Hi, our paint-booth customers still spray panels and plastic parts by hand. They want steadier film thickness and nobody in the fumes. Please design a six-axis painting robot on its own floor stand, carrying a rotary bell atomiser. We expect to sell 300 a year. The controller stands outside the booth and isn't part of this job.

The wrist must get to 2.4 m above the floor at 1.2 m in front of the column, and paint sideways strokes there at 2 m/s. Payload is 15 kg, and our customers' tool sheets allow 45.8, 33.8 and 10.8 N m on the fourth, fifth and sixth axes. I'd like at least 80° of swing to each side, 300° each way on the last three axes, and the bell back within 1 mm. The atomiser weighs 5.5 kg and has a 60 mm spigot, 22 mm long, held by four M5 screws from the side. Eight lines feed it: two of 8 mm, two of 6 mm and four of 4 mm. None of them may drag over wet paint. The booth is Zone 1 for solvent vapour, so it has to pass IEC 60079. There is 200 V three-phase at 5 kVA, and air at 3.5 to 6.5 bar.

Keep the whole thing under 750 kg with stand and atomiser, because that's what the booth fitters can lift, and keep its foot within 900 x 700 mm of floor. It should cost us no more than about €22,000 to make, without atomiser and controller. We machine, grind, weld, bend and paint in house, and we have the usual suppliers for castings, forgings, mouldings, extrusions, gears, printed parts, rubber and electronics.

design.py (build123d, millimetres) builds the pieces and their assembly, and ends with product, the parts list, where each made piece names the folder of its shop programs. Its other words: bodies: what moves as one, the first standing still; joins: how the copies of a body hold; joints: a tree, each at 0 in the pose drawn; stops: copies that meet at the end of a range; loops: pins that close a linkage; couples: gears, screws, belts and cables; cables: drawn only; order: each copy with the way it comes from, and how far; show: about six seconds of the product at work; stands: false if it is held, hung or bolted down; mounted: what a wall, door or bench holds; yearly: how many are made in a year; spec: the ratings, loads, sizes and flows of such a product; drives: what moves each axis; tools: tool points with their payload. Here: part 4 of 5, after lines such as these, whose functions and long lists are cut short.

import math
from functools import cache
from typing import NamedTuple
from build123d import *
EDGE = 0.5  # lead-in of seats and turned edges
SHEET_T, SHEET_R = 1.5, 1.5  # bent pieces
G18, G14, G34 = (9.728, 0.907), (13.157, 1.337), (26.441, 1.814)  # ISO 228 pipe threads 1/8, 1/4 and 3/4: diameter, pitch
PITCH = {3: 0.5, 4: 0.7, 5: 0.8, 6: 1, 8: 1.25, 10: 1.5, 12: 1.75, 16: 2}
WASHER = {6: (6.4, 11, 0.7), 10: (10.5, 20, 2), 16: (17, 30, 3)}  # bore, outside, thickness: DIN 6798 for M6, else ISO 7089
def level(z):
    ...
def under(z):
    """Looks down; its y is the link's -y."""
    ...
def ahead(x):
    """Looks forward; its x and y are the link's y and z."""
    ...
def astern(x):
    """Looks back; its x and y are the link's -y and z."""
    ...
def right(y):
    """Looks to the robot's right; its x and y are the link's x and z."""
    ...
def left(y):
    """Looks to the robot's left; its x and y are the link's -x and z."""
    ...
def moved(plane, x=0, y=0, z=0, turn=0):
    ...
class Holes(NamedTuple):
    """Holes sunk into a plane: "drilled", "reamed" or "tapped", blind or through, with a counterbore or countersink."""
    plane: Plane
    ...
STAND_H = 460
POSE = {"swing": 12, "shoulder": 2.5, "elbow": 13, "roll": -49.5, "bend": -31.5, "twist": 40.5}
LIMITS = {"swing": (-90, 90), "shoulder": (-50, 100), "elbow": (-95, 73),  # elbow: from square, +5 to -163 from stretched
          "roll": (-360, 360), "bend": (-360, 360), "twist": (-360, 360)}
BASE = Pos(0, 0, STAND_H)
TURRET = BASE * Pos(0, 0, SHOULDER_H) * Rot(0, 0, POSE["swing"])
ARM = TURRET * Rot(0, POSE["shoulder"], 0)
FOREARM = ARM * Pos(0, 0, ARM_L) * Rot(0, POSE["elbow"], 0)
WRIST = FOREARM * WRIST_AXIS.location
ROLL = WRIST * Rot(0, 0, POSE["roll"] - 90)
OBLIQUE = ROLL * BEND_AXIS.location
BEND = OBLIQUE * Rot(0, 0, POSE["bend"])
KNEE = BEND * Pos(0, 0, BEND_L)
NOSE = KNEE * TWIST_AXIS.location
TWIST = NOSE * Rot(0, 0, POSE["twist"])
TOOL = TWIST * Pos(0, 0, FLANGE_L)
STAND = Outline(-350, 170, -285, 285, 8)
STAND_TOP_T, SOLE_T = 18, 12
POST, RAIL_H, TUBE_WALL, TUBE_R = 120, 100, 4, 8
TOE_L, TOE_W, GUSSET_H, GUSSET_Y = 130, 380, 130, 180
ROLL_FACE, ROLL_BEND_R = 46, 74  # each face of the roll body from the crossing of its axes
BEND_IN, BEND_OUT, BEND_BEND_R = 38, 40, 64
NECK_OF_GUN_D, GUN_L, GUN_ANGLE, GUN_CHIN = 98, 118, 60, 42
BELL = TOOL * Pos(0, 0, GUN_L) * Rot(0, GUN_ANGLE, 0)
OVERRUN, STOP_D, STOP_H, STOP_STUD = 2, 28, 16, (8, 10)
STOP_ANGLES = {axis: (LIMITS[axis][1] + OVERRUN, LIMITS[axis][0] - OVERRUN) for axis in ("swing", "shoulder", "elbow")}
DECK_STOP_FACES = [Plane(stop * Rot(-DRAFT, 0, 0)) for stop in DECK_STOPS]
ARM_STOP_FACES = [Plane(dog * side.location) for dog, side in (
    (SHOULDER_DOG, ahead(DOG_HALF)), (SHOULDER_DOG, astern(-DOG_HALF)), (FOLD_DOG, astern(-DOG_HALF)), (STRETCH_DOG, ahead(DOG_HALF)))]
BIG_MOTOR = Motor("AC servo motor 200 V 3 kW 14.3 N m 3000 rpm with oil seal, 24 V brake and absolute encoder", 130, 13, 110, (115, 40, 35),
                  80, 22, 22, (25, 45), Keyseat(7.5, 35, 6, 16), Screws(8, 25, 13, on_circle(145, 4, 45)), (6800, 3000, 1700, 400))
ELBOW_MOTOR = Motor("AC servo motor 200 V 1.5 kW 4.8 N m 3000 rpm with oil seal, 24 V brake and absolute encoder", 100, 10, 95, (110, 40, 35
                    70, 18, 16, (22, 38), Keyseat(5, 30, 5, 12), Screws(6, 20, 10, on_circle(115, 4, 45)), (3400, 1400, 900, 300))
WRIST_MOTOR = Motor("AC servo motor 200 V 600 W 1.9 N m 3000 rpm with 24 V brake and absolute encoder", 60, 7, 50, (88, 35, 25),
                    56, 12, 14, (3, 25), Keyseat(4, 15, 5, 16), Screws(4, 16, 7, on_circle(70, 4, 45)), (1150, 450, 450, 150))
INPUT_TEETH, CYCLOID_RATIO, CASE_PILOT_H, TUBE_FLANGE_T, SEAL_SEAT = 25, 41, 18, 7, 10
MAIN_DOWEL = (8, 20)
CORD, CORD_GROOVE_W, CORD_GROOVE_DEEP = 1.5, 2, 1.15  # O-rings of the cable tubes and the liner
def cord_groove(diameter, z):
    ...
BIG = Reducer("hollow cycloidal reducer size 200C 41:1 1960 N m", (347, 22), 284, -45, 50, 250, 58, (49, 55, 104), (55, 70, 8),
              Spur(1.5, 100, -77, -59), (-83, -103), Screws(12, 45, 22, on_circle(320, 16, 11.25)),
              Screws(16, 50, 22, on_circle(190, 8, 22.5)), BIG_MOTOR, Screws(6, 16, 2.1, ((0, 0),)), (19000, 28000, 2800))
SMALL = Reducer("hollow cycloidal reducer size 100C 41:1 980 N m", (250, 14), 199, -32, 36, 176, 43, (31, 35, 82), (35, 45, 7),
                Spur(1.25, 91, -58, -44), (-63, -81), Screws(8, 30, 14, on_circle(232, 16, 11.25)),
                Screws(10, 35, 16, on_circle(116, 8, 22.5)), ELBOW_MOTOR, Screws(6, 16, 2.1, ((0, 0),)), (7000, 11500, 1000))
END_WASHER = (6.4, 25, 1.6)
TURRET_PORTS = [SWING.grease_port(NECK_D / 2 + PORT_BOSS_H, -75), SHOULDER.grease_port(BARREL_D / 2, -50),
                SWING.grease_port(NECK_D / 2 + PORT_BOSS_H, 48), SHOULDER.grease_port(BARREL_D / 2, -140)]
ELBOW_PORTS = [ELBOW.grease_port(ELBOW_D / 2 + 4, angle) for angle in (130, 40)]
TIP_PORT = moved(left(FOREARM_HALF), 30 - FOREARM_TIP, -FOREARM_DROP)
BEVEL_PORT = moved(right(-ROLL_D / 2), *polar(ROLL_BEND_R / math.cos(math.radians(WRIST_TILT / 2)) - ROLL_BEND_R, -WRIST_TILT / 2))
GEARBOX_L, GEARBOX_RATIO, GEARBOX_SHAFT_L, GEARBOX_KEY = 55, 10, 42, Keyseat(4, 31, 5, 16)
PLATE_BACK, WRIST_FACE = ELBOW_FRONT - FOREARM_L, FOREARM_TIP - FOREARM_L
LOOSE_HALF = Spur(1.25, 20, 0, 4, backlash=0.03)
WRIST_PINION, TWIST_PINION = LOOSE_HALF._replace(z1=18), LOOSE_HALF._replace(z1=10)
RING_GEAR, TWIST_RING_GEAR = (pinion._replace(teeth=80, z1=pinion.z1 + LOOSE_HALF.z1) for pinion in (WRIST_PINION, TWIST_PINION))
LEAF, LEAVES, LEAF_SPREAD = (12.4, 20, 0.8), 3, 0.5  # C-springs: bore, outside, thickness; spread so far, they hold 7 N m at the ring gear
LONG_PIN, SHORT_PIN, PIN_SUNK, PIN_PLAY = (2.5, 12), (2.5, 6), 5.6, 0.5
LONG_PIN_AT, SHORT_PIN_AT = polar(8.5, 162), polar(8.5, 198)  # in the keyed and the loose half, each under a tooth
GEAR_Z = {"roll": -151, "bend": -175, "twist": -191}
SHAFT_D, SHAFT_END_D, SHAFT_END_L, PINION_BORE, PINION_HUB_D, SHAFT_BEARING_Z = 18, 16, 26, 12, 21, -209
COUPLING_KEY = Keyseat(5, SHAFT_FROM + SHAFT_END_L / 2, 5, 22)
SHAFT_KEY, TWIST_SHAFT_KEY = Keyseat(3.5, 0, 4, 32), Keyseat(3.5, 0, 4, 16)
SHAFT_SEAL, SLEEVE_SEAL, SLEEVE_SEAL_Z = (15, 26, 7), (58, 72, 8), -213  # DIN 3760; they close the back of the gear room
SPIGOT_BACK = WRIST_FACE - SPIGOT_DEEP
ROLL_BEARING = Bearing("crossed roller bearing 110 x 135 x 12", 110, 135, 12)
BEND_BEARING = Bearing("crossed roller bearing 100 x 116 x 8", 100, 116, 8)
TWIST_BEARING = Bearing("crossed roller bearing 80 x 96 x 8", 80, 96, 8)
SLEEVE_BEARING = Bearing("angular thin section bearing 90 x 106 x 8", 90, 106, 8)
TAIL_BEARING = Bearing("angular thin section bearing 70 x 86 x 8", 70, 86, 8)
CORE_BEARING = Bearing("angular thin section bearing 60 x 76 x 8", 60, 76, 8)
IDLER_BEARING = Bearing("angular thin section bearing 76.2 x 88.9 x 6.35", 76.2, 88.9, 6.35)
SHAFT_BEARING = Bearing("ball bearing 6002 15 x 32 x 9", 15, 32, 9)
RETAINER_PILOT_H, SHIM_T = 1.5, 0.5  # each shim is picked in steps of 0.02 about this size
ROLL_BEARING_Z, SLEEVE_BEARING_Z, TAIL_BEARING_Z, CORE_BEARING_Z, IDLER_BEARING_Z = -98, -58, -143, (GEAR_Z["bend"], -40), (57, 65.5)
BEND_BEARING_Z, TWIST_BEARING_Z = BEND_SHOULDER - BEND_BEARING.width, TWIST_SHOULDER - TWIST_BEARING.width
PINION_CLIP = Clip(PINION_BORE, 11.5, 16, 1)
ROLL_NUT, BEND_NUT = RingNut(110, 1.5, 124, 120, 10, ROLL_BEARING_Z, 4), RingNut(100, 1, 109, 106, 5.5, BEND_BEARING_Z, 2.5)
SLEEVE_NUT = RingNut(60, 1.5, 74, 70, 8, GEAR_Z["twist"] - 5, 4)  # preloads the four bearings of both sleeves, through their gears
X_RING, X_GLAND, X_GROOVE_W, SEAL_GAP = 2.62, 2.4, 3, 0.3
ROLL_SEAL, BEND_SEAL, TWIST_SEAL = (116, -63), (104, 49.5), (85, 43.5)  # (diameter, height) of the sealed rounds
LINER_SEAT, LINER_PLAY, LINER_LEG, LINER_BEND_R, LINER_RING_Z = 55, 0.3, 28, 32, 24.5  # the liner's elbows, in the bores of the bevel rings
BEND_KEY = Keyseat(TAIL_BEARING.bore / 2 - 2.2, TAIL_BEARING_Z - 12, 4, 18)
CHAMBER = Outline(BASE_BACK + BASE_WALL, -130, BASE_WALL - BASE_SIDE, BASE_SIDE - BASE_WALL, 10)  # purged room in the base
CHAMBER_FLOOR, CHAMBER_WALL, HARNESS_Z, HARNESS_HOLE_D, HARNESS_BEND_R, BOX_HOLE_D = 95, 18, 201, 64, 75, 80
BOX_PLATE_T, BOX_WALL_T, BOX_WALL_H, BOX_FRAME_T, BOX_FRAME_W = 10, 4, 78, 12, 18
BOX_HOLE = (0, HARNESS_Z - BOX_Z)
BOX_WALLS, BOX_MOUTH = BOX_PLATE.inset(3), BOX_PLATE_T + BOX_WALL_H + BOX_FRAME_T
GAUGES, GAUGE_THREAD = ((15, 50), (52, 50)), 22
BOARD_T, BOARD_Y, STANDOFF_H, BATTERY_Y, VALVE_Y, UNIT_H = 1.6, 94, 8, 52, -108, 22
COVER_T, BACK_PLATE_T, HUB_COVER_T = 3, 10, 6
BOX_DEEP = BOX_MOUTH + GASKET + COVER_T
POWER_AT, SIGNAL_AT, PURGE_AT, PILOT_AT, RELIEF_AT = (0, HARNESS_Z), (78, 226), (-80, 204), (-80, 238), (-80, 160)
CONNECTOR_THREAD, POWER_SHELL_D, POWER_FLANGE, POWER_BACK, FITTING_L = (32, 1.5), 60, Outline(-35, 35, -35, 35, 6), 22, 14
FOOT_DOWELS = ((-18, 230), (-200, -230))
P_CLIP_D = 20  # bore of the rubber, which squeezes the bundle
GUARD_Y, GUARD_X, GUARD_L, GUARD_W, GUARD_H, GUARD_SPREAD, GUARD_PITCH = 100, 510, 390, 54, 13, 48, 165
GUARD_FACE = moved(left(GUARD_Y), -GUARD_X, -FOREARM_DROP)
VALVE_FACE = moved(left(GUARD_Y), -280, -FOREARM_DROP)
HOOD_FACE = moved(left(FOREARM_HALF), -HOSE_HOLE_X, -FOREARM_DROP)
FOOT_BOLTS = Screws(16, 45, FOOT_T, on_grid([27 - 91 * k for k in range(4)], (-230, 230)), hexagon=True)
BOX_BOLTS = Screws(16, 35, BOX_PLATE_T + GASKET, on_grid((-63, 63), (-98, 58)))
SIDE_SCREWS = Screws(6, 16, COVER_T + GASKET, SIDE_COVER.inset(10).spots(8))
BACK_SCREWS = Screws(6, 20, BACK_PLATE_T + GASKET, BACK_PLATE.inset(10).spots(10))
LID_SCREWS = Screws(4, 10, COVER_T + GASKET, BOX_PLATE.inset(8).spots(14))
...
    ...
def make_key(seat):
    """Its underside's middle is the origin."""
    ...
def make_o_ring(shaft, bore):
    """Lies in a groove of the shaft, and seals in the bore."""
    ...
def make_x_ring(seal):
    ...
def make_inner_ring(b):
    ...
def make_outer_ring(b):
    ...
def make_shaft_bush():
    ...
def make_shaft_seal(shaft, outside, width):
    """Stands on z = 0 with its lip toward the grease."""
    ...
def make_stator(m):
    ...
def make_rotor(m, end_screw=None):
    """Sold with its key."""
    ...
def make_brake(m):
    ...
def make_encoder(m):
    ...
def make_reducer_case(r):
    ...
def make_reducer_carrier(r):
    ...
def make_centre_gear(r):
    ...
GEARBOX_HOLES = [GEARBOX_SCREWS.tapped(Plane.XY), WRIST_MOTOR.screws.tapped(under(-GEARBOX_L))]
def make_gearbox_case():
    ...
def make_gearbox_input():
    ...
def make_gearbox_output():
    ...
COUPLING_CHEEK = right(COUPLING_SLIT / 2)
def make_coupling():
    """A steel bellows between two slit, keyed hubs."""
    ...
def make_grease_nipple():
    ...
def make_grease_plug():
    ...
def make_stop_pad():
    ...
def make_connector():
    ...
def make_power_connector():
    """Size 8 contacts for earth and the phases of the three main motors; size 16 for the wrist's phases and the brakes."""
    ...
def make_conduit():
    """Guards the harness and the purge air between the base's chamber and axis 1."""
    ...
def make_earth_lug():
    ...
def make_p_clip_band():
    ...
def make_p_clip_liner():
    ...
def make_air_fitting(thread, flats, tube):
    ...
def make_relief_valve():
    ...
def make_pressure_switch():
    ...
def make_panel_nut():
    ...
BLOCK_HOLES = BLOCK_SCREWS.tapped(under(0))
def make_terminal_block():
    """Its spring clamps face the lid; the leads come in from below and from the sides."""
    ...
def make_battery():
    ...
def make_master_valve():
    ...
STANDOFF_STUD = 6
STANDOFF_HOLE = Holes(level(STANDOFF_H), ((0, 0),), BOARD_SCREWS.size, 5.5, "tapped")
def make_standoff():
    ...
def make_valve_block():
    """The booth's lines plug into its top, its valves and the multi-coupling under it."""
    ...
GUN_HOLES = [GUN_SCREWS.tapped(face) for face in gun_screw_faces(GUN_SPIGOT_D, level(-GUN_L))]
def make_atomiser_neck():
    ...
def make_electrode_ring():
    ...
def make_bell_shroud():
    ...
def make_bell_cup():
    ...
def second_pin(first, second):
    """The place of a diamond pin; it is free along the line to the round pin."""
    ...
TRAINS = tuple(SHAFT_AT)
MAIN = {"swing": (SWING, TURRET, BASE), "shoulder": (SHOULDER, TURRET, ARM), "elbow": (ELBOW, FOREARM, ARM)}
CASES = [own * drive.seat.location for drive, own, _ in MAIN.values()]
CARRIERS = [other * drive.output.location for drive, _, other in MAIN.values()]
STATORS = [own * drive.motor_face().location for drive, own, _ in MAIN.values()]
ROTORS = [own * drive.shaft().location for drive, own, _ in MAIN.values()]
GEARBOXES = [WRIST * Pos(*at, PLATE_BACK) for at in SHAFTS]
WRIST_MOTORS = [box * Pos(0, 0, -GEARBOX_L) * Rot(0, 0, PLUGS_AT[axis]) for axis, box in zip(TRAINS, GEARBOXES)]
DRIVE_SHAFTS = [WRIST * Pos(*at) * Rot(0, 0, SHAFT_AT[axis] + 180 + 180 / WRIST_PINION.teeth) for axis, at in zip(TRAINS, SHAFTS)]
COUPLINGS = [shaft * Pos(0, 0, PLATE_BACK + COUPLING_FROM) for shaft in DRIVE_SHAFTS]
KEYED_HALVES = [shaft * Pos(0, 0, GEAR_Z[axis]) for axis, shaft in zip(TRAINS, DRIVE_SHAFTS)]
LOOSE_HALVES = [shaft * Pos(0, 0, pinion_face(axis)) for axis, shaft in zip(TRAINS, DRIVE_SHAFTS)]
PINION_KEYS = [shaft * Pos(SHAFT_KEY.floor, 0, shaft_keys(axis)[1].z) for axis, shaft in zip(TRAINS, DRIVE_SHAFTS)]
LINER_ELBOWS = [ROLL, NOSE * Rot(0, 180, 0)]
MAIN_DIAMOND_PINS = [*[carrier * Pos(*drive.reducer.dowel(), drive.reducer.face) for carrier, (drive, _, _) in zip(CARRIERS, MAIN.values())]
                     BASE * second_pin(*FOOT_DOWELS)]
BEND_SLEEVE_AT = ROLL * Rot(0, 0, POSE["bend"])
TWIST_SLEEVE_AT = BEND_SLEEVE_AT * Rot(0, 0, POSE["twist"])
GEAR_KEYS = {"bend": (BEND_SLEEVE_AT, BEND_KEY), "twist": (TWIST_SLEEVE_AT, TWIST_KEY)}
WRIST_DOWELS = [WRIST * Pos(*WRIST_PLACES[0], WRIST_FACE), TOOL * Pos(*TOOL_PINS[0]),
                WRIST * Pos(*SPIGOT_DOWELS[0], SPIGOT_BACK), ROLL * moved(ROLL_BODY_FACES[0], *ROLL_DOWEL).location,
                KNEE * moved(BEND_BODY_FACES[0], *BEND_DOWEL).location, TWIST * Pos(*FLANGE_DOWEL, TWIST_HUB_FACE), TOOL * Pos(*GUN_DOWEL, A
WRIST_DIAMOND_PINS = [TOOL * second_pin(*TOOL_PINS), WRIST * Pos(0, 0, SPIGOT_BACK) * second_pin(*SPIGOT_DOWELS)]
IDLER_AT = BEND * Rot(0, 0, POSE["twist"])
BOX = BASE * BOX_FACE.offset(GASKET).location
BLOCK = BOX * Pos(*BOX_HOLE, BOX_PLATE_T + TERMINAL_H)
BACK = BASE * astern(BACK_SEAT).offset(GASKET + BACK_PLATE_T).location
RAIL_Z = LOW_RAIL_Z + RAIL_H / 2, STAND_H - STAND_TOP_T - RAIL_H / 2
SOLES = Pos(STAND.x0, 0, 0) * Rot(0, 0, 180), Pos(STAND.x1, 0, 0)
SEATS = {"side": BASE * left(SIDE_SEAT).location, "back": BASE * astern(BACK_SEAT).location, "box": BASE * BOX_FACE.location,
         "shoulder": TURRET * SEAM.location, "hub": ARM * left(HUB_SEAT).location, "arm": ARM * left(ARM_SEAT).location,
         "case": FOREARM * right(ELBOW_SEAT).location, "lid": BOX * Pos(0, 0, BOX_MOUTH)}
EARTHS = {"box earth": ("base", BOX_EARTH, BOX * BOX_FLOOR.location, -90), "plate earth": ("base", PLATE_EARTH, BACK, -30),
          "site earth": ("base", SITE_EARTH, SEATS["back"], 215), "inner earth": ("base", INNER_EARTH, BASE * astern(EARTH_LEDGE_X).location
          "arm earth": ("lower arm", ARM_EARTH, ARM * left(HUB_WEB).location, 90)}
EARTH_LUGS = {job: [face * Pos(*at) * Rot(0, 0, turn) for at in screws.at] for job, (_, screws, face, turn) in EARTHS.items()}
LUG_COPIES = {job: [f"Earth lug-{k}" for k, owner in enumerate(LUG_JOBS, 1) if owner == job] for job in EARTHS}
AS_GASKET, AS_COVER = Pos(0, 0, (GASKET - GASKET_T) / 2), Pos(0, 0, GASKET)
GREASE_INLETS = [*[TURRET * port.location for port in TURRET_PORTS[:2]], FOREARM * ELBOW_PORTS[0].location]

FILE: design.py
GREASE_OUTLETS = [*[TURRET * port.location for port in TURRET_PORTS[2:]], FOREARM * ELBOW_PORTS[1].location,
                  FOREARM * TIP_PORT.location, ROLL * BEVEL_PORT.location]
P_CLIPS = [ARM * face.location for face in CLAMP_FACES]

STOP_PADS = [*[BASE * face.location for face in DECK_STOP_FACES], *[ARM * face.location for face in ARM_STOP_FACES]]

# Each set of screws: its body, its screws, and the faces that they go into
FASTENINGS = {
    "feet": ("base", FOOT_BOLTS.on_washers(), [BASE]),
    "conduit": ("base", CONDUIT_SCREWS, [BASE * under(BASE_WEB).location]),
    "swing output": ("base", BIG.output_bolts, [CARRIERS[0] * Pos(0, 0, BIG.face)]),
    "side cover": ("base", SIDE_SCREWS, [SEATS["side"]]),
    "connector plate": ("base", BACK_SCREWS, [SEATS["back"]]),
    "box": ("base", BOX_BOLTS, [SEATS["box"]]),
    "lid": ("base", LID_SCREWS, [SEATS["lid"]]),
    **{job: (body, screws, [face]) for job, (body, screws, face, _) in EARTHS.items()},
    "power connector": ("base", POWER_SCREWS, [BACK * Pos(*POWER_AT)]),
    "terminal box": ("base", TERMINAL_SCREWS, [BOX * BOX_FLOOR.location]),
    "terminal block": ("base", BLOCK_SCREWS, [BLOCK * under(0).location]),
    "battery and valve": ("base", UNIT_SCREWS, [BOX * Pos(0, y, BOX_PLATE_T) for y in (BATTERY_Y, VALVE_Y)]),
    "board": ("base", BOARD_SCREWS, [BOX * Pos(0, BOARD_Y, BOX_PLATE_T + STANDOFF_H)]),
    "swing case": ("turret", BIG.case_bolts, CASES[:1]),
    "shoulder case": ("turret", BIG.case_bolts, CASES[1:2]),
    "swing motor": ("turret", BIG_MOTOR.screws, [STATORS[0] * under(0).location]),
    "shoulder motor": ("turret", BIG_MOTOR.screws, [STATORS[1] * under(0).location]),
    "shoulder cover": ("turret", SHOULDER_SCREWS, [SEATS["shoulder"]]),
    **{f"{axis} pinion": (f"{axis} rotor", drive.reducer.end_screw, [rotor * Pos(0, 0, drive.reducer.motor.seat[1] - EDGE)])
       for (axis, (drive, _, _)), rotor in zip(MAIN.items(), ROTORS)},
    **{f"{axis} tube": (body, drive.reducer.tube_screws(), [carrier * Pos(0, 0, drive.reducer.face - TUBE_FLANGE_T)])
       for (axis, (drive, _, _)), carrier, body in zip(MAIN.items(), CARRIERS, ("base", "lower arm", "lower arm"))},
    "shoulder output": ("lower arm", BIG.output_bolts.on_washers(), [CARRIERS[1] * Pos(0, 0, BIG.face)]),
    "elbow output": ("lower arm", SMALL.output_bolts.on_washers(), [CARRIERS[2] * Pos(0, 0, SMALL.face)]),
    "harness": ("lower arm", CLAMP_SCREWS, P_CLIPS),
    "hub cover": ("lower arm", HUB_SCREWS, [SEATS["hub"]]),
    "arm cover": ("lower arm", ARM_SCREWS, [SEATS["arm"]]),
    "elbow cover": ("lower arm", CAP_SCREWS, [SEATS["arm"]]),
    "elbow case": ("forearm", SMALL.case_bolts, CASES[2:]),
    "elbow motor": ("forearm", ELBOW_MOTOR.screws, [STATORS[2] * under(0).location]),
    "motor case": ("forearm", CASE_SCREWS, [SEATS["case"]]),
    "gearboxes": ("forearm", GEARBOX_SCREWS, GEARBOXES),
    "wrist motors": ("forearm", WRIST_MOTOR.screws, [motor * under(0).location for motor in WRIST_MOTORS]),
    **{f"{axis} coupling": (f"{axis} shaft", COUPLING_SCREWS, [place * COUPLING_CHEEK.location]) for axis, place in zip(TRAINS, COUPLINGS)},
    "forearm": ("forearm", FOREARM_BOLTS, [WRIST * Pos(0, 0, PLATE_BACK)]),
    "guards": ("forearm", GUARD_SCREWS, [FOREARM * GUARD_FACE.location]),
    "bridge": ("forearm", BRIDGE_SCREWS, [FOREARM * GUARD_FACE.location]),
    "hood": ("forearm", HOOD_SCREWS, [FOREARM * HOOD_FACE.location]),
    "valve block": ("forearm", VALVE_SCREWS, [FOREARM * VALVE_FACE.location]),
    "wrist": ("forearm", WRIST_SCREWS, [WRIST * Pos(0, 0, WRIST_FACE)]),
    "roll hub": ("roll body", ROLL_HUB_SCREWS, [ROLL * ROLL_BODY_FACES[0].location]),
    "bend retainer": ("roll body", BEND_RING_SCREWS, [ROLL * ROLL_BODY_FACES[1].location]),
    "bend hub": ("bend body", BEND_HUB_SCREWS, [KNEE * BEND_BODY_FACES[0].location]),
    "twist retainer": ("bend body", TWIST_RING_SCREWS, [KNEE * BEND_BODY_FACES[1].location]),
    "flange": ("flange", FLANGE_SCREWS, [TWIST * Pos(0, 0, TWIST_HUB_FACE)]),
    "adapter": ("flange", TOOL_SCREWS, [TOOL]),
    "atomiser": ("flange", GUN_SCREWS, [TOOL * face.location for face in gun_screw_faces(GUN_SPIGOT_D)]),
}
SCREWS, SCREW_COPIES = {}, {}
for job, (_, screw_set, faces) in FASTENINGS.items():
    placed = SCREWS.setdefault(screw_set.name(), [])
    first = len(placed) + 1
    placed += [(place, screw_set) for face in faces for place in screw_set.places(Plane(face))]
    SCREW_COPIES[job] = [f"{screw_set.name()}-{k}" for k in range(first, len(placed) + 1)]
WASHERS, WASHER_COPIES = {size: [] for size in WASHER}, {}
for job in ("feet", "shoulder output", "elbow output", *EARTHS):
    _, screw_set, (face,) = FASTENINGS[job]
    placed = WASHERS[screw_set.size]
    WASHER_COPIES[job] = [f"Washer M{screw_set.size}-{len(placed) + k + 1}" for k in range(len(screw_set.at))]
    placed += screw_set.places(Plane(face).offset(-WASHER[screw_set.size][2]))


def screws_named(name):
    return [place * make_screw(s.size, s.length, s.flush, s.hexagon) for place, s in SCREWS[name]]


def each(places, piece):
    return [place * piece for place in places]


def along(frame, *heights):
    return [frame * Pos(0, 0, z) for z in heights]


if __name__ == "__main__":
    assembly = Compound(children=[
        *each(SOLES, make_sole_plate()),  # Sole plate
        *each([Pos(x, y, SOLE_T) for x in POST_X for y in POST_Y], make_post()),  # Post
        *each([Pos(STAND.x0 + POST, y, z) * ahead(0).location for z in RAIL_Z for y in POST_Y], make_side_rail()),  # Side rail
        *each([Pos(x, STAND.y0 + POST, z) * left(0).location for z in RAIL_Z for x in POST_X], make_cross_rail()),  # Cross rail
        *each([sole * Pos(0, y, SOLE_T) * right(SOLE_T / 2).location for sole, side in zip(SOLES, (1, -1)) for y in (side * GUSSET_Y, -side * GUSSET_Y)], make_gusset()),  # Gusset
        Pos(0, 0, STAND_H - STAND_TOP_T) * make_top_plate(),  # Top plate-1
        BASE * make_base(),  # Base-1
        SEATS["side"] * AS_GASKET * make_side_gasket(),  # Side gasket-1
        SEATS["side"] * AS_COVER * make_side_cover(),  # Side cover-1
        SEATS["back"] * AS_GASKET * make_connector_gasket(),  # Connector gasket-1
        SEATS["back"] * AS_COVER * make_connector_plate(),  # Connector plate-1
        BACK * Pos(*SIGNAL_AT) * make_connector(),  # Connector-1
        BACK * Pos(*POWER_AT) * make_power_connector(),  # Power connector-1
        BACK * Pos(*PURGE_AT) * make_air_fitting(G14, 17, 6),  # Air fitting-1
        BACK * Pos(*PILOT_AT) * make_air_fitting(G18, 13, 4),  # Pilot fitting-1
        BACK * Pos(*RELIEF_AT) * make_relief_valve(),  # Relief valve-1
        SEATS["box"] * AS_GASKET * make_box_gasket(),  # Box gasket-1
        BOX * make_box_plate(),  # Box plate-1
        *each([BOX * moved(ahead(x), 0, BOX_PLATE_T).location for x in (BOX_WALLS.x0, BOX_WALLS.x1 - BOX_WALL_T)], make_box_side()),  # Box side
        *each([BOX * moved(right(y), 0, BOX_PLATE_T).location for y in (BOX_WALLS.y1, BOX_WALLS.y0 + BOX_WALL_T)], make_box_end()),  # Box end
        BOX * Pos(0, 0, BOX_MOUTH - BOX_FRAME_T) * make_box_frame(),  # Box frame-1
        SEATS["lid"] * AS_GASKET * make_lid_gasket(),  # Lid gasket-1
        SEATS["lid"] * AS_COVER * make_box_lid(),  # Box lid-1
        *each([lug for lugs in EARTH_LUGS.values() for lug in lugs], make_earth_lug()),  # Earth lug
        BOX * Pos(*BOX_HOLE, BOX_PLATE_T) * make_terminal_box(),  # Terminal box-1
        BLOCK * make_terminal_block(),  # Terminal block-1
        BOX * Pos(0, BATTERY_Y, BOX_PLATE_T) * make_battery(),  # Backup battery-1
        BOX * Pos(0, VALVE_Y, BOX_PLATE_T) * make_master_valve(),  # Master valve-1
        *each([BOX * Pos(x, y + BOARD_Y, BOX_PLATE_T) for x, y in BOARD_SCREWS.at], make_standoff()),  # Standoff
        BOX * Pos(0, BOARD_Y, BOX_PLATE_T + STANDOFF_H) * make_battery_board(),  # Battery board-1
        *each([BOX * Pos(*at, BOX_DEEP) for at in GAUGES], make_pressure_switch()),  # Pressure switch
        *each([BOX * Pos(*at, BOX_DEEP - COVER_T - 4) for at in GAUGES], make_panel_nut()),  # Panel nut
        BASE * under(HARNESS_Z).location * make_conduit(),  # Conduit-1
        BASE * moved(astern(CHAMBER.x1), 0, HARNESS_Z).location * make_conduit_sleeve(),  # Conduit sleeve-1
        BASE * Pos(*FOOT_DOWELS[0], -MAIN_DOWEL[1] / 2) * make_pin(*MAIN_DOWEL),  # Main dowel-1
        *each([face * Pos(0, 0, -MAIN_DOWEL[1] / 2) for face in MAIN_DIAMOND_PINS], make_diamond_pin(*MAIN_DOWEL, MAIN_DOWEL[1] / 2)),  # Main diamond pin
        TURRET * make_turret(),  # Turret-1
        SEATS["shoulder"] * AS_GASKET * make_shoulder_gasket(),  # Shoulder gasket-1
        SEATS["shoulder"] * AS_COVER * make_shoulder_cover(),  # Shoulder cover-1
        *each(CASES[:2], make_reducer_case(BIG)),  # Main reducer case
        *each(CARRIERS[:2], make_reducer_carrier(BIG)),  # Main reducer carrier
        *each(CASES[:2], make_centre_gear(BIG)),  # Main centre gear
        *each(CARRIERS[:2], make_cable_tube()),  # Cable tube
        *each([carrier * Pos(0, 0, BIG.face - TUBE_FLANGE_T / 2) for carrier in CARRIERS[:2]], make_o_ring(BIG.tube[2], BIG.tube[2])),  # Main tube O-ring
        *each([case * Pos(0, 0, BIG.wall[0] - SEAL_SEAT) for case in CASES[:2]], make_shaft_seal(*BIG.seal)),  # Main shaft seal
        *each(STATORS[:2], make_stator(BIG_MOTOR)),  # Main motor stator
        *each(ROTORS[:2], make_rotor(BIG_MOTOR, BIG.end_screw)),  # Main motor rotor
        *each(STATORS[:2], make_brake(BIG_MOTOR)),  # Main motor brake
        *each(STATORS[:2], make_encoder(BIG_MOTOR)),  # Main motor encoder
        *each(ROTORS[:2], make_input_pinion()),  # Input pinion
        *each([rotor * Pos(0, 0, m.seat[1]) for rotor, m in zip(ROTORS, (BIG_MOTOR, BIG_MOTOR, ELBOW_MOTOR))], make_washer(*END_WASHER)),  # End washer
        ARM * make_lower_arm(),  # Lower arm-1
        SEATS["hub"] * AS_GASKET * make_hub_gasket(),  # Hub gasket-1
        SEATS["hub"] * AS_COVER * make_hub_cover(),  # Hub cover-1
        SEATS["arm"] * AS_GASKET * make_arm_gasket(),  # Arm gasket-1
        SEATS["arm"] * AS_COVER * make_arm_cover(),  # Arm cover-1
        SEATS["arm"] * AS_GASKET * make_elbow_gasket(),  # Elbow gasket-1
        SEATS["arm"] * AS_COVER * make_elbow_cover(),  # Elbow cover-1
        *each(P_CLIPS, make_p_clip_band()),  # P-clip band
        *each(P_CLIPS, make_p_clip_liner()),  # P-clip liner
        *each(STOP_PADS, make_stop_pad()),  # Stop pad
        FOREARM * make_elbow_housing(),  # Elbow housing-1
        SEATS["case"] * AS_GASKET * make_case_gasket(),  # Case gasket-1
        SEATS["case"] * AS_COVER * make_motor_case(),  # Motor case-1
        CASES[2] * make_reducer_case(SMALL),  # Elbow reducer case-1
        CARRIERS[2] * make_reducer_carrier(SMALL),  # Elbow reducer carrier-1
        CASES[2] * make_centre_gear(SMALL),  # Elbow centre gear-1
        CARRIERS[2] * make_elbow_tube(),  # Elbow tube-1
        CARRIERS[2] * Pos(0, 0, SMALL.face - TUBE_FLANGE_T / 2) * make_o_ring(SMALL.tube[2], SMALL.tube[2]),  # Elbow tube O-ring-1
        CASES[2] * Pos(0, 0, SMALL.wall[0] - SEAL_SEAT) * make_shaft_seal(*SMALL.seal),  # Elbow shaft seal-1
        STATORS[2] * make_stator(ELBOW_MOTOR),  # Elbow motor stator-1
        ROTORS[2] * make_rotor(ELBOW_MOTOR, SMALL.end_screw),  # Elbow motor rotor-1
        STATORS[2] * make_brake(ELBOW_MOTOR),  # Elbow motor brake-1
        STATORS[2] * make_encoder(ELBOW_MOTOR),  # Elbow motor encoder-1
        ROTORS[2] * make_elbow_pinion(),  # Elbow pinion-1
        *each(GREASE_INLETS, make_grease_nipple()),  # Grease nipple
        *each(GREASE_OUTLETS, make_grease_plug()),  # Grease plug
        WRIST * Pos(0, 0, PLATE_BACK) * make_motor_plate(),  # Motor plate-1
        WRIST * Pos(*FOREARM_DOWELS[0], PLATE_BACK - FOREARM_DOWEL_DEEP) * make_pin(*FOREARM_DOWEL),  # Forearm dowel-1
        WRIST * Pos(0, 0, PLATE_BACK - FOREARM_DOWEL_DEEP) * second_pin(*FOREARM_DOWELS) * make_diamond_pin(*FOREARM_DOWEL, FOREARM_DOWEL_DEEP),  # Forearm diamond pin-1
        *each(GEARBOXES, make_gearbox_case()),  # Gearbox case
        *each([motor * Pos(0, 0, GEARBOX_L) for motor in WRIST_MOTORS], make_gearbox_input()),  # Gearbox input
        *each([shaft * Pos(0, 0, PLATE_BACK) for shaft in DRIVE_SHAFTS], make_gearbox_output()),  # Gearbox output
        *each(WRIST_MOTORS, make_stator(WRIST_MOTOR)),  # Wrist motor stator
        *each(WRIST_MOTORS, make_rotor(WRIST_MOTOR)),  # Wrist motor rotor
        *each(WRIST_MOTORS, make_brake(WRIST_MOTOR)),  # Wrist motor brake
        *each(WRIST_MOTORS, make_encoder(WRIST_MOTOR)),  # Wrist motor encoder
        *each(COUPLINGS, make_coupling()),  # Coupling
        FOREARM * make_forearm(),  # Forearm-1
        FOREARM * VALVE_FACE.location * make_valve_block(),  # Valve block-1
        *each([FOREARM * moved(GUARD_FACE, 0, y, turn=90).location for y in (-GUARD_SPREAD, GUARD_SPREAD)], make_hose_guard()),  # Hose guard
        FOREARM * GUARD_FACE.offset(SHEET_T).location * make_hose_bridge(),  # Hose bridge-1
        FOREARM * HOOD_FACE.location * make_hose_hood(),  # Hose hood-1
        DRIVE_SHAFTS[0] * make_roll_shaft(),  # Roll shaft-1
        DRIVE_SHAFTS[1] * make_bend_shaft(),  # Bend shaft-1
        DRIVE_SHAFTS[2] * make_twist_shaft(),  # Twist shaft-1
        *each([shaft * Pos(COUPLING_KEY.floor, 0, COUPLING_KEY.z) for shaft in DRIVE_SHAFTS], make_key(COUPLING_KEY)),  # Coupling key
        *each(PINION_KEYS[:2], make_key(SHAFT_KEY)),  # Shaft key
        PINION_KEYS[2] * make_key(TWIST_SHAFT_KEY),  # Twist shaft key-1
        *each([shaft * Pos(0, 0, SHAFT_SEAL_Z) for shaft in DRIVE_SHAFTS], make_shaft_seal(*SHAFT_SEAL)),  # Drive shaft seal
        WRIST * Pos(0, 0, SLEEVE_SEAL_Z) * make_shaft_seal(*SLEEVE_SEAL),  # Sleeve seal-1
        *each([shaft * Pos(0, 0, SHAFT_BEARING_Z) for shaft in DRIVE_SHAFTS], make_inner_ring(SHAFT_BEARING)),  # Shaft bearing inner ring
        *each([shaft * Pos(0, 0, SHAFT_BEARING_Z) for shaft in DRIVE_SHAFTS], make_outer_ring(SHAFT_BEARING)),  # Shaft bearing outer ring
        *each(KEYED_HALVES[:2], make_wrist_pinion()),  # Wrist pinion
        KEYED_HALVES[2] * make_twist_pinion(),  # Twist pinion-1
        *each(LOOSE_HALVES, make_scissors_gear()),  # Scissors gear
        *each([half * Pos(0, 0, LOOSE_HALF.z1 + k * LEAF[2]) for half in LOOSE_HALVES for k in range(LEAVES)], make_scissors_spring()),  # Scissors spring
        *each([half * Pos(*LONG_PIN_AT, -PIN_SUNK) for half in LOOSE_HALVES], make_pin(*LONG_PIN)),  # Long pin
        *each([half * Pos(*SHORT_PIN_AT, LONG_PIN[1] - PIN_SUNK - SHORT_PIN[1]) for half in LOOSE_HALVES], make_pin(*SHORT_PIN)),  # Short pin
        *each([half * under(CLIP_OVER_FACE).location for half in LOOSE_HALVES], make_clip(PINION_CLIP)),  # Pinion clip
        WRIST * make_wrist_housing(),  # Wrist housing-1
        WRIST * make_spigot_ring(),  # Spigot ring-1
        *each([shaft * under(SPIGOT_BACK).location * Rot(0, 0, -90) for shaft in DRIVE_SHAFTS], make_shaft_bush()),  # Shaft bush
        *each([face * Pos(0, 0, -TOOL_PIN_DEEP) for face in WRIST_DOWELS], make_pin(*WRIST_DOWEL)),  # Wrist dowel
        *each([face * Pos(0, 0, -TOOL_PIN_DEEP) for face in WRIST_DIAMOND_PINS], make_diamond_pin(*WRIST_DOWEL, TOOL_PIN_DEEP)),  # Wrist diamond pin
        ROLL * Pos(0, 0, ROLL_BEARING_Z) * make_outer_ring(ROLL_BEARING),  # Roll bearing outer ring-1
        ROLL * Pos(0, 0, ROLL_BEARING_Z) * make_inner_ring(ROLL_BEARING),  # Roll bearing inner ring-1
        ROLL * make_roll_nut(),  # Roll nut-1
        ROLL * Pos(0, 0, ROLL_SEAL[1]) * make_x_ring(ROLL_SEAL),  # Roll X-ring-1
        ROLL * make_roll_hub(),  # Roll hub-1
        ROLL * make_pilot_ring(),  # Pilot ring-1
        ROLL * make_roll_body(),  # Roll body-1
        BEND_SLEEVE_AT * make_bend_sleeve(),  # Bend sleeve-1
        ROLL * Pos(0, 0, SLEEVE_BEARING_Z) * make_outer_ring(SLEEVE_BEARING),  # Sleeve bearing outer ring-1
        ROLL * Pos(0, 0, SLEEVE_BEARING_Z) * make_inner_ring(SLEEVE_BEARING),  # Sleeve bearing inner ring-1
        ROLL * Pos(0, 0, TAIL_BEARING_Z) * make_outer_ring(TAIL_BEARING),  # Tail bearing outer ring-1
        ROLL * Pos(0, 0, TAIL_BEARING_Z) * make_inner_ring(TAIL_BEARING),  # Tail bearing inner ring-1
        ROLL * Pos(0, 0, SLEEVE_SHOULDER) * make_bend_shim(),  # Bend shim-1
        BEND_SLEEVE_AT * Pos(0, 0, GEAR_Z["bend"]) * make_bend_gear(),  # Bend gear-1
        ROLL * Pos(0, 0, CORE_SHOULDER) * make_twist_shim(),  # Twist shim-1
        TWIST_SLEEVE_AT * make_twist_sleeve(),  # Twist sleeve-1
        *each(along(ROLL, *CORE_BEARING_Z), make_outer_ring(CORE_BEARING)),  # Core bearing outer ring
        *each(along(ROLL, *CORE_BEARING_Z), make_inner_ring(CORE_BEARING)),  # Core bearing inner ring
        TWIST_SLEEVE_AT * Pos(0, 0, GEAR_Z["twist"]) * make_twist_gear(),  # Twist gear-1
        TWIST_SLEEVE_AT * make_sleeve_nut(),  # Sleeve nut-1
        *each([sleeve * Pos(key.floor, 0, key.z) for sleeve, key in GEAR_KEYS.values()], make_key(BEND_KEY)),  # Gear key
        TWIST_SLEEVE_AT * make_hose_liner(),  # Hose liner-1
        *each(LINER_ELBOWS, make_liner_elbow()),  # Liner elbow
        *each([liner * plane.location for liner in LINER_ELBOWS for plane in LINER_RINGS], make_o_ring(LINER_D, LINER_SEAT)),  # Liner O-ring
        OBLIQUE * Pos(0, 0, ROLL_FACE) * make_bend_retainer(),  # Bend retainer-1
        BEND * Pos(0, 0, BEND_BEARING_Z) * make_outer_ring(BEND_BEARING),  # Bend bearing outer ring-1
        BEND * Pos(0, 0, BEND_BEARING_Z) * make_inner_ring(BEND_BEARING),  # Bend bearing inner ring-1
        BEND * make_bend_nut(),  # Bend nut-1
        BEND * Pos(0, 0, BEND_SEAL[1]) * make_x_ring(BEND_SEAL),  # Bend X-ring-1
        BEND * make_bend_hub(),  # Bend hub-1
        KNEE * make_bend_body(),  # Bend body-1
        IDLER_AT * make_twist_idler(),  # Twist idler-1
        *each(along(BEND, *IDLER_BEARING_Z), make_outer_ring(IDLER_BEARING)),  # Idler bearing outer ring
        *each(along(BEND, *IDLER_BEARING_Z), make_inner_ring(IDLER_BEARING)),  # Idler bearing inner ring
        *each(along(BEND, IDLER_BEARING_Z[0] - SHIM_T, IDLER_TOP), make_idler_shim()),  # Idler shim
        NOSE * Pos(0, 0, BEND_OUT) * make_twist_retainer(),  # Twist retainer-1
        TWIST * Pos(0, 0, TWIST_BEARING_Z) * make_outer_ring(TWIST_BEARING),  # Twist bearing outer ring-1
        TWIST * Pos(0, 0, TWIST_BEARING_Z) * make_inner_ring(TWIST_BEARING),  # Twist bearing inner ring-1
        TWIST * Pos(0, 0, TWIST_SEAL[1]) * make_x_ring(TWIST_SEAL),  # Twist X-ring-1
        TWIST * make_twist_hub(),  # Twist hub-1
        TWIST * make_tool_flange(),  # Tool flange-1
        TOOL * make_adapter(),  # Adapter-1
        TOOL * Pos(0, 0, GUN_L) * make_atomiser_neck(),  # Atomiser neck-1

        BELL * make_electrode_ring(),  # Electrode ring-1
        BELL * make_bell_shroud(),  # Bell shroud-1
        BELL * make_bell_cup(),  # Bell cup-1
        *each(WASHERS[6], make_washer(*WASHER[6])),  # Washer M6
        *each(WASHERS[10], make_washer(*WASHER[10])),  # Washer M10
        *each(WASHERS[16], make_washer(*WASHER[16])),  # Washer M16
        *screws_named("Screw M3x6"),  # Screw M3x6
        *screws_named("Screw M4x10"),  # Screw M4x10
        *screws_named("Screw M4x12"),  # Screw M4x12
        *screws_named("Screw M4x16"),  # Screw M4x16
        *screws_named("Screw M4x30"),  # Screw M4x30
        *screws_named("Screw M5x10"),  # Screw M5x10
        *screws_named("Screw M5x16"),  # Screw M5x16
        *screws_named("Screw M5x20"),  # Screw M5x20
        *screws_named("Screw M5x45"),  # Screw M5x45
        *screws_named("Screw M6x10"),  # Screw M6x10
        *screws_named("Screw M6x12"),  # Screw M6x12
        *screws_named("Screw M6x16"),  # Screw M6x16
        *screws_named("Countersunk screw M6x16"),  # Countersunk screw M6x16
        *screws_named("Screw M6x20"),  # Screw M6x20
        *screws_named("Screw M8x25"),  # Screw M8x25
        *screws_named("Screw M8x30"),  # Screw M8x30
        *screws_named("Screw M10x35"),  # Screw M10x35
        *screws_named("Screw M10x50"),  # Screw M10x50
        *screws_named("Screw M12x45"),  # Screw M12x45
        *screws_named("Screw M16x35"),  # Screw M16x35
        *screws_named("Hexagon bolt M16x45"),  # Hexagon bolt M16x45
        *screws_named("Screw M16x50"),  # Screw M16x50
    ])


# ---------------------------------------------------------------- product
BLUE, PALE = "#4660bd paint", "#b4b4dc paint"
STEEL, SHEET, STAINLESS, GEAR_STEEL, ALLOY = "mild steel S235", "steel DC01", "stainless steel 304", "case-hardening steel 16MnCr5", "alloy steel 42CrMo4"
CAST_ALU, BAR_ALU, PLATE_ALU = "aluminium A356", "aluminium 6061-T6", "aluminium 5052-H32"
MOTOR_PARTS = ("stator", "rotor", "brake", "encoder")
ATOMISER = "rotary bell atomiser with outer charging ring, built-in 24 V high-voltage cascade, 60 degree neck on a steel spigot"
P_CLIP = f"long-leg rubber-lined P-clip for {P_CLIP_D} mm, M6"  # the long leg lets a straight driver past the loop
GEARBOX = "planetary gearbox size 60 10:1 oil filled"


def made(material, finish, *names, **more):
    return {name: {"folder": name.lower().replace(" ", "_"), "material": material, "finish": finish, **more} for name in names}


def bought(name, material, finish, grams=None, threads=(), **more):
    return {"bought": name, "material": material, "finish": finish, **({"grams": grams} if grams else {}),
            **({"threads": list(threads)} if threads else {}), **more}


def female(*sets):
    return [{"male": False, "d": holes.d, "pitch": holes.pitch(), "from": list(holes.plane.from_local_coords((x, y, 0))),
             "to": list(holes.plane.from_local_coords((x, y, -holes.depth)))} for holes in sets for x, y in holes.at]


def male(diameter, pitch, length):
    return [{"male": True, "d": diameter, "pitch": pitch, "from": [0, 0, 0], "to": [0, 0, -length]}]


def threaded(material, finish, name, turning):
    d, pitch, z0, z1 = turning.thread
    thread = {"male": not turning.is_nut(), "d": d, "pitch": pitch, "from": [0, 0, z0], "to": [0, 0, z1]}
    return made(material, finish, name, threads=[thread])


def lip_seal(sizes):
    return bought("rotary shaft seal {} x {} x {}".format(*sizes), "rubber NBR", "black rubber")


def o_ring(shaft, compound):
    return bought(f"O-ring {math.floor(cord_groove(shaft, 0)[0])} x {CORD} {compound}", f"rubber {compound}", "black rubber")


def motor_pieces(name, m, end_screw=None):
    threads = female(end_screw.tapped(level(m.seat[1] - EDGE))) if end_screw else ()
    looks = (("aluminium", "black paint"), ("steel", "ground steel"), ("steel", "blackened steel"), ("aluminium", "#b02020 paint"))
    return {f"{name} motor {part}": bought(m.name, *look, grams, threads if part == "rotor" else ())
            for part, look, grams in zip(MOTOR_PARTS, looks, m.grams)}


def reducer_pieces(name, r):
    return {f"{name} reducer case": bought(r.name, "steel", BLUE, r.grams[0]),
            f"{name} reducer carrier": bought(r.name, "steel", "ground steel", r.grams[1], female(*r.carrier_holes())),
            f"{name} centre gear": bought(r.name, "steel", "blackened steel", r.grams[2]),
            f"{name} shaft seal": lip_seal(r.seal), f"{name} tube O-ring": o_ring(r.tube[2], "NBR")}


def copies(name, count, first=1):
    return [f"{name}-{k}" for k in range(first, first + count)]


def one(*names):
    return [f"{name}-1" for name in names]


def rings(name, k=1):
    return [f"{name} bearing inner ring-{k}", f"{name} bearing outer ring-{k}"]


BEARINGS = {"Roll": ROLL_BEARING, "Bend": BEND_BEARING, "Twist": TWIST_BEARING, "Sleeve": SLEEVE_BEARING, "Core": CORE_BEARING,
            "Tail": TAIL_BEARING, "Idler": IDLER_BEARING, "Shaft": SHAFT_BEARING}
KEYS = {"Coupling": COUPLING_KEY, "Shaft": SHAFT_KEY, "Twist shaft": TWIST_SHAFT_KEY, "Gear": BEND_KEY}
PAINTED_SCREWS = [screws.name() for screws in (FOOT_BOLTS, ARM_SCREWS, HUB_SCREWS, FOREARM_BOLTS)]
PIECES = {
    **made(STEEL, BLUE, "Sole plate", "Post", "Side rail", "Cross rail", "Gusset", "Top plate", "Connector plate"),
    **made(STEEL, BLUE, "Box plate", "Box side", "Box end", "Box frame", "Box lid"),
    **made(SHEET, "zinc steel", "Terminal box"), **made("FR4", "green plastic", "Battery board"),
    **made("cast iron", BLUE, "Base"), **made("ductile iron", BLUE, "Turret"),
    **made(CAST_ALU, BLUE, "Shoulder cover", "Lower arm", "Arm cover", "Elbow housing", "Motor case", "Forearm"),
    **made(PLATE_ALU, BLUE, "Hub cover", "Elbow cover"), **made(BAR_ALU, BLUE, "Motor plate"),
    **made(CAST_ALU, PALE, "Roll body", "Bend body"), **made(BAR_ALU, PALE, "Wrist housing", "Bend retainer", "Twist retainer"),
    **made(STAINLESS, "stainless steel", "Side cover", "Hose guard", "Hose bridge"), **made("stainless steel 420", "stainless steel", "Tool flange"),
    **made(BAR_ALU, "polished aluminium", "Adapter"), **made(BAR_ALU, "aluminium", "Conduit sleeve"),
    **made("PA12", "white plastic", "Liner elbow"), **made("PA12", "#4660bd plastic", "Hose hood"),
    **made("stainless spring steel 301", "stainless steel", "Bend shim", "Twist shim", "Idler shim"),
    **made("spring steel", "blackened steel", "Scissors spring", flexible=True),
    **made("rubber NBR", "black rubber", *[f"{seat} gasket" for seat in ("Side", "Connector", "Box", "Lid", "Shoulder", "Hub", "Arm", "Elbow", "Case")]),
    **made("steel C45", "blackened steel", "Cable tube", "Elbow tube", "Spigot ring", "Pilot ring"), **made("PTFE", "white plastic", "Hose liner"),
    **made(GEAR_STEEL, "ground steel", "Input pinion", "Elbow pinion", "Wrist pinion", "Twist pinion", "Scissors gear", "Bend gear", "Twist gear"),
    **made(ALLOY, "blackened steel", "Roll shaft", "Bend shaft", "Twist shaft", "Bend sleeve", "Twist idler", "Twist hub"),
    **threaded(ALLOY, PALE, "Roll hub", ROLL_HUB), **threaded("steel C45", "blackened steel", "Roll nut", ROLL_NUT.turning()),
    **threaded(ALLOY, PALE, "Bend hub", BEND_HUB), **threaded("steel C45", "blackened steel", "Bend nut", BEND_NUT.turning()),
    **threaded(ALLOY, "blackened steel", "Twist sleeve", TWIST_SLEEVE), **threaded("steel C45", "blackened steel", "Sleeve nut", SLEEVE_NUT.turning()),
    **motor_pieces("Main", BIG_MOTOR, BIG.end_screw), **motor_pieces("Elbow", ELBOW_MOTOR, SMALL.end_screw), **motor_pieces("Wrist", WRIST_MOTOR),
    **reducer_pieces("Main", BIG), **reducer_pieces("Elbow", SMALL),
    "Gearbox case": bought(GEARBOX, "steel", "grey paint", 700, female(*GEARBOX_HOLES)),
    "Gearbox input": bought(GEARBOX, "steel", "ground steel", 150), "Gearbox output": bought(GEARBOX, "steel", "ground steel", 300),
    "Coupling": bought("bellows coupling 14 to 16 mm with keyed clamping hubs, 30 N m rated, no backlash", "aluminium", "aluminium", 300,
                       female(COUPLING_SCREWS.tapped(COUPLING_CHEEK))),
    **{f"{name} bearing {side} ring": bought(b.name, "bearing steel", "ground steel") for name, b in BEARINGS.items() for side in ("inner", "outer")},
    "Pinion clip": bought(f"external retaining ring (circlip) {PINION_CLIP.shaft} x {PINION_CLIP.width}", "spring steel", "blackened steel", flexible=True),
    **{f"{name} X-ring": bought(f"rotary X-ring seal {bore} x {X_RING}, thinner-resistant FKM", "rubber FKM", "black rubber")
       for name, bore in (("Roll", 120.32), ("Bend", 107.62), ("Twist", 88.57))},  # AS568, 4% larger than their tracks
    "Liner O-ring": o_ring(LINER_D, "FKM"), "Drive shaft seal": lip_seal(SHAFT_SEAL), "Sleeve seal": lip_seal(SLEEVE_SEAL),
    **{f"{name} key": bought(f"parallel key DIN 6885 A {key.width} x {key.width} x {key.length}", "steel C45", "steel") for name, key in KEYS.items()},
    **{f"{name} pin": bought("hardened dowel pin ISO 8734 {} x {}".format(*pin), "steel", "ground steel") for name, pin in (("Long", LONG_PIN), ("Short", SHORT_PIN))},
    "Shaft bush": bought("flanged composite bush 10 x 12 x 7, flange 18", "mild steel strip with sintered bronze and PTFE lining", "tin-plated steel", 3),
    **{f"{name} dowel": {"bought": "ISO2338 {}x{}".format(*pin)} for name, pin in DOWELS.items()},
    **{f"{name} diamond pin": bought("hardened diamond locating pin {} x {}, ground, shank p6, head g6".format(*pin), "steel", "ground steel")
       for name, pin in DOWELS.items()},
    **{f"Washer M{size}": {"bought": f"ISO7089 M{size}"} for size in (10, 16)},
    "Washer M6": bought("toothed lock washer DIN 6798 A 6.4", "spring steel", "zinc steel"),
    "Earth lug": bought("bare ring terminal 6 mm2, M6", "copper", "tin", 2),
    "P-clip band": bought(P_CLIP, "zinc steel", "zinc steel", 17), "P-clip liner": bought(P_CLIP, "rubber", "black rubber", 4, flexible=True),
    "End washer": bought("shaft end washer 6.4 x 25 x 1.6", "steel", "zinc steel"),
    "Grease nipple": bought("grease nipple 1/8", "steel", "zinc steel", 8, male(*G18, 7)),
    "Grease plug": bought("screw plug 1/8", "steel", "zinc steel", 7, male(*G18, 8)),
    "Stop pad": bought("polyurethane stop buffer 28 x 16 with steel M8 stud", "polyurethane on steel", "#1c2050 rubber", 25, male(STOP_STUD[0], PITCH[8], STOP_STUD[1])),
    "Connector": bought("keyed signal connector M32 for Ex i circuits, 36 poles, sealed, 60 V 3 A", "brass", "nickel", 260, male(*CONNECTOR_THREAD, FITTING_L)),
    "Power connector": bought("keyed Ex flange receptacle, shell 40, sealed, 500 V, 10 contacts of 46 A and 21 of 13 A", "aluminium", "nickel", 320),
    "Relief valve": bought("relief valve G3/4, opens at 0.3 bar, 20 mm seat, with spark arrestor", "brass", "nickel", 160, male(*G34, FITTING_L)),
    "Pilot fitting": bought("push-in bulkhead fitting G1/8 for 4 mm tube", "brass", "nickel", 18, male(*G18, FITTING_L)),
    "Conduit": bought("rubber conduit elbow 90 degrees, 64 x 4, with a steel-cored flange", "rubber NBR", "black rubber"),
    "Air fitting": bought("push-in bulkhead fitting G1/4 for 6 mm tube", "brass", "nickel", 30, male(*G14, FITTING_L)),
    "Pressure switch": bought("Ex ia panel pressure switch with dial and panel seal, NAMUR 8 V, M22", "brass", "white plastic", 70, male(GAUGE_THREAD, 1, 12)),
    "Panel nut": bought("panel nut M22 x 1", "brass", "nickel", 8, female(Holes(level(4), ((0, 0),), GAUGE_THREAD, 4, fine=1))),
    "Terminal block": bought("feed-through spring terminal block for Ex i circuits, 64 ways 60 V 3 A", "PA6 V0", "#4090e0 plastic", 260, female(BLOCK_HOLES)),
    "Backup battery": bought("certified primary lithium battery pack 3.6 V 2.6 Ah with fuse and protection", "ABS", "#303030 plastic", 90),
    "Master valve": bought("purge master valve, air piloted by an Ex ia solenoid 12 V 0.4 W, with two face-sealed outlets", "aluminium", "grey paint", 320),
    "Standoff": bought("hexagon standoff M3 x 8 male-female", "brass", "brass", 2, male(3, PITCH[3], STANDOFF_STUD) + female(STANDOFF_HOLE)),
    "Valve block": bought("colour change valve block, six air-piloted valves", STAINLESS, "stainless steel", 1100),
    "Atomiser neck": bought(ATOMISER, "PA6-GF30", "#14101e plastic", 2300, female(*GUN_HOLES)),
    "Electrode ring": bought(ATOMISER, "PTFE", "white plastic", 1400), "Bell shroud": bought(ATOMISER, "PTFE", "white plastic", 1700),
    "Bell cup": bought(ATOMISER, "titanium", "stainless steel", 40),
    **{name: {"bought": s.standard(), "finish": BLUE if name in PAINTED_SCREWS else "zinc steel" if s.size < 8 else "blackened steel"}
       for name, ((_, s), *_) in SCREWS.items()},
}

# The main axes: their names among the pieces, their copy, the motor's link, the reducer carrier's link, and the pinion
AXES = {"swing": ("Main", 1, "turret", "base", "Input pinion-1", "Cable tube-1"),
        "shoulder": ("Main", 2, "turret", "lower arm", "Input pinion-2", "Cable tube-2"),
        "elbow": ("Elbow", 1, "forearm", "lower arm", "Elbow pinion-1", "Elbow tube-1")}
FOREARM_PINS, FOOT_PINS = one("Forearm dowel", "Forearm diamond pin"), ["Main dowel-1", "Main diamond pin-4"]
FLANGE_PINS, TIP_PINS = ["Wrist dowel-2", "Wrist diamond pin-1"], ["Wrist dowel-1", "Wrist dowel-3", "Wrist diamond pin-2"]
BODIES = {
    "base": ["Base-1"],
    "turret": [*one("Turret", "Shoulder gasket", "Shoulder cover"), *copies("Grease nipple", 2), *copies("Grease plug", 2)],
    "lower arm": [*one("Lower arm", "Hub gasket", "Hub cover", "Arm gasket", "Arm cover", "Elbow gasket", "Elbow cover"),
                  *copies("Stop pad", 4, 3), *copies("P-clip band", 2), *copies("P-clip liner", 2)],
    "forearm": [*one("Elbow housing", "Case gasket", "Motor case", "Motor plate", "Forearm", "Valve block", "Hose bridge", "Hose hood", "Wrist housing",
                     "Spigot ring", "Roll bearing outer ring"), "Grease nipple-3", *copies("Grease plug", 2, 3),
                *FOREARM_PINS, *copies("Hose guard", 2), *copies("Gearbox case", 3), *copies("Shaft bearing outer ring", 3),
                *copies("Shaft bush", 3), *TIP_PINS, *copies("Drive shaft seal", 3), *one("Sleeve seal", "Roll X-ring"),
                *copies("Wrist motor stator", 3), *copies("Wrist motor brake", 3), *copies("Wrist motor encoder", 3)],
    "roll body": [*one("Roll hub", "Roll body", "Roll bearing inner ring", "Roll nut", "Pilot ring", "Bend retainer", "Bend X-ring", "Liner elbow",
                       "Bend bearing outer ring", "Sleeve bearing outer ring", "Tail bearing outer ring"),
                  "Grease plug-5", "Wrist dowel-4", *copies("Liner O-ring", 2)],
    "bend body": [*one("Bend hub", "Bend body", "Bend bearing inner ring", "Bend nut", "Twist retainer", "Twist X-ring", "Twist bearing outer ring"),
                  "Wrist dowel-5", "Liner elbow-2", *copies("Liner O-ring", 2, 3), *copies("Idler bearing outer ring", 2), *copies("Idler shim", 2)],
    "flange": [*one("Twist hub", "Tool flange", "Twist bearing inner ring", "Adapter", "Atomiser neck", "Electrode ring", "Bell shroud", "Bell cup"),
               *FLANGE_PINS, *copies("Wrist dowel", 2, 6)],
    "bend sleeve": [*one("Bend sleeve", "Bend shim", "Gear key", "Sleeve bearing inner ring", "Tail bearing inner ring"), "Core bearing outer ring-2"],
    "twist sleeve": [*one("Twist sleeve", "Twist shim", "Sleeve nut", "Hose liner"), "Gear key-2", *copies("Core bearing inner ring", 2)],
    "twist idler": ["Twist idler-1", *copies("Idler bearing inner ring", 2)],
    "bend gear": one("Bend gear", "Core bearing outer ring"), "twist gear": one("Twist gear"),
}


def toward(frame, *direction):
    return list(Plane(frame).from_local_coords(direction or (0, 0, 1)) - frame.position)


def hinge(name, on, moves, frame, *direction):
    limits = {"range": [end - POSE[name] for end in LIMITS[name]]} if name in LIMITS else {}
    return {"name": name, "type": "hinge", "on": on, "moves": moves, "at": list(frame.position), "axis": toward(frame, *direction), **limits}


def couple(follows, drive, ratio, *between, **more):
    return {"follows": follows, "drive": drive, "ratio": ratio, "between": list(between), **more}


JOINTS = [hinge("swing", "base", "turret", TURRET), hinge("shoulder", "turret", "lower arm", ARM, 0, 1, 0),
          hinge("elbow", "lower arm", "forearm", FOREARM, 0, 1, 0), hinge("roll", "forearm", "roll body", ROLL),
          hinge("bend", "roll body", "bend body", BEND), hinge("twist", "bend body", "flange", TWIST),
          hinge("bend sleeve", "roll body", "bend sleeve", ROLL), hinge("twist idler", "bend body", "twist idler", BEND),
          hinge("twist sleeve", "bend sleeve", "twist sleeve", ROLL),
          hinge("bend gear", "forearm", "bend gear", ROLL), hinge("twist gear", "forearm", "twist gear", ROLL)]
# Its key ties each ring gear to its sleeve, so in the forearm it turns by the sum of its axis and the axes before it.
# The gear has no bearing of its own
LOOPS = [{"between": [f"{axis} sleeve", f"{axis} gear"], "at": list((sleeve * Pos(key.floor + key.width / 2, 0, key.z)).position), "axis": toward(ROLL)}
         for axis, (sleeve, key) in GEAR_KEYS.items()]
COUPLES = [couple("bend sleeve", "bend", 1, "Bend sleeve-1", "Bend hub-1"), couple("twist idler", "twist", 1, "Twist idler-1", "Twist hub-1"),
           couple("twist sleeve", "twist idler", 1, "Twist sleeve-1", "Twist idler-1")]
# Rated and peak N m, and degrees a second: motor x ratio x efficiency, or what reducer, keys and screws bear where that is less.
# The amplifiers limit the current to the peak. The wrist's allowed loads are 45.8, 33.8 and 10.8 N m.
RATINGS = {"swing": (1920, 4900, 110), "shoulder": (1920, 4900, 110), "elbow": (585, 1700, 120),
           "roll": (69, 110, 450), "bend": (50, 75, 450), "twist": (30, 45, 450)}
DRIVES = []
SHAFT_COPIES = one("Roll shaft", "Bend shaft", "Twist shaft")
PINION_COPIES, KEY_COPIES = [*copies("Wrist pinion", 2), "Twist pinion-1"], [*copies("Shaft key", 2), "Twist shaft key-1"]


def leaves(k):
    return copies("Scissors spring", LEAVES, LEAVES * (k - 1) + 1)


def add_drive(axis, name, k, **more):
    DRIVES.append({"joint": axis, "by": [f"{name} motor stator-{k}", f"{name} motor rotor-{k}"],
                   **dict(zip(("rated", "peak", "speed"), RATINGS[axis])), "brake": True, **more})


for (axis, (name, k, own, other, pinion, tube)), case, rotor in zip(AXES.items(), CASES, ROTORS):
    gear = f"{name} centre gear-{k}"
    BODIES[own] += [f"{name} {part}-{k}" for part in ("reducer case", "shaft seal", "motor stator", "motor brake", "motor encoder")]
    BODIES[other] += [f"{name} reducer carrier-{k}", tube, f"{name} tube O-ring-{k}", f"Main diamond pin-{len(DRIVES) + 1}"]
    BODIES[f"{axis} centre gear"] = [gear]
    BODIES[f"{axis} rotor"] = [f"{name} motor rotor-{k}", pinion, f"End washer-{len(DRIVES) + 1}"]
    JOINTS += [hinge(f"{axis} centre gear", own, f"{axis} centre gear", case), hinge(f"{axis} rotor", own, f"{axis} rotor", rotor)]
    COUPLES += [couple(f"{axis} centre gear", axis, CYCLOID_RATIO * (-1 if axis == "elbow" else 1), gear, f"{name} reducer carrier-{k}", unit=True),
                couple(f"{axis} rotor", f"{axis} centre gear", -MAIN[axis][0].reducer.gear.teeth / INPUT_TEETH, pinion, gear)]
    add_drive(axis, name, k)
for k, (axis, wheel, shaft) in enumerate(zip(TRAINS, one("Roll hub", "Bend gear", "Twist gear"), GEARBOXES), 1):
    BODIES[f"{axis} shaft"] = [SHAFT_COPIES[k - 1], PINION_COPIES[k - 1], KEY_COPIES[k - 1], *leaves(k), *[f"{part}-{k}" for part in (
        "Gearbox output", "Coupling", "Coupling key", "Shaft bearing inner ring", "Scissors gear", "Long pin", "Short pin", "Pinion clip")]]
    BODIES[f"{axis} rotor"] = [f"Wrist motor rotor-{k}", f"Gearbox input-{k}"]
    JOINTS += [hinge(f"{axis} shaft", "forearm", f"{axis} shaft", shaft), hinge(f"{axis} rotor", "forearm", f"{axis} rotor", shaft)]
    COUPLES += [couple(f"{axis} shaft", axis if k == 1 else f"{axis} gear", -RING_GEAR.teeth / WRIST_PINION.teeth, PINION_COPIES[k - 1], wheel),
                couple(f"{axis} rotor", f"{axis} shaft", GEARBOX_RATIO, f"Gearbox input-{k}", f"Gearbox output-{k}", unit=True)]
    add_drive(axis, "Wrist", k, **({"with": TRAINS[k - 2]} if k > 1 else {}))  # each train turns with the axes before it
for job, (body, _, _) in FASTENINGS.items():
    BODIES[body] += SCREW_COPIES[job] + WASHER_COPIES.get(job, []) + LUG_COPIES.get(job, [])

# MAG fillet welds; those of the base box run all round, to hold the purge air
WELDS = [*[(f"Post-{k + 1}", plate) for k in range(4) for plate in (f"Sole plate-{k // 2 + 1}", "Top plate-1", f"Gusset-{k + 1}")],
         *[(f"Gusset-{k + 1}", f"Sole plate-{k // 2 + 1}") for k in range(4)],
         *[(f"Side rail-{k + 1}", f"Post-{k % 2 + end}") for k in range(4) for end in (1, 3)],
         *[(f"Cross rail-{k + 1}", f"Post-{2 * (k % 2) + end}") for k in range(4) for end in (1, 2)],
         *[(wall, plate) for wall in copies("Box side", 2) + copies("Box end", 2) for plate in one("Box plate", "Box frame")],
         *[(side, end) for side in copies("Box side", 2) for end in copies("Box end", 2)]]
SEATED = [("Roll", 1, "Roll hub", "Wrist housing"), ("Bend", 1, "Bend hub", "Roll body"), ("Twist", 1, "Twist hub", "Bend body"),
          ("Sleeve", 1, "Bend sleeve", "Roll hub"), ("Tail", 1, "Bend sleeve", "Roll hub"),
          ("Core", 1, "Twist sleeve", "Bend gear"), ("Core", 2, "Twist sleeve", "Bend sleeve"),
          ("Idler", 2, "Twist idler", "Bend body"), ("Idler", 1, "Twist idler"),  # this outer ring slides in the bend hub, against its shim
          *[("Shaft", k, f"{axis.capitalize()} shaft", "Forearm") for k, axis in enumerate(TRAINS, 1)]]
# Bushes, dowels and lip seals are sold oversize, and drawn at the size of their holes
PRESSED = [*[pair for name, k, *seats in SEATED for pair in zip(rings(name, k), one(*seats))], ("Hose liner-1", "Twist sleeve-1"),
           *[(bush, "Spigot ring-1") for bush in copies("Shaft bush", 3)],
           ("Main shaft seal-1", "Turret-1"), ("Main shaft seal-2", "Turret-1"), ("Elbow shaft seal-1", "Elbow housing-1"),
           *[(pin, "Elbow housing-1") for pin in FOREARM_PINS], *[(pin, "Forearm-1") for pin in TIP_PINS],
           *[(pin, "Tool flange-1") for pin in FLANGE_PINS],
           *zip(copies("Wrist dowel", 4, 4), one("Roll body", "Bend body", "Twist hub", "Adapter")),
           *zip(copies("Main diamond pin", 3), [*copies("Main reducer carrier", 2), "Elbow reducer carrier-1"]), *[(pin, "Top plate-1") for pin in FOOT_PINS],
           *[(seal, "Forearm-1") for seal in (*copies("Drive shaft seal", 3), "Sleeve seal-1")], ("Conduit sleeve-1", "Conduit-1"),
           *zip(PINION_COPIES, SHAFT_COPIES), *zip(copies("Long pin", 3), PINION_COPIES), *zip(copies("Short pin", 3), copies("Scissors gear", 3))]
CLAMPED = [(f"Coupling-{k}", shaft) for k, drive_shaft in enumerate(SHAFT_COPIES, 1) for shaft in (f"Gearbox output-{k}", drive_shaft)]
STOPS = [{"joint": axis, "at": angle - POSE[axis], "between": [f"Stop pad-{2 * n + k}", lug]}
         for n, (axis, lug) in enumerate(zip(STOP_ANGLES, one("Turret", "Turret", "Elbow housing"))) for k, angle in enumerate(STOP_ANGLES[axis], 1)]
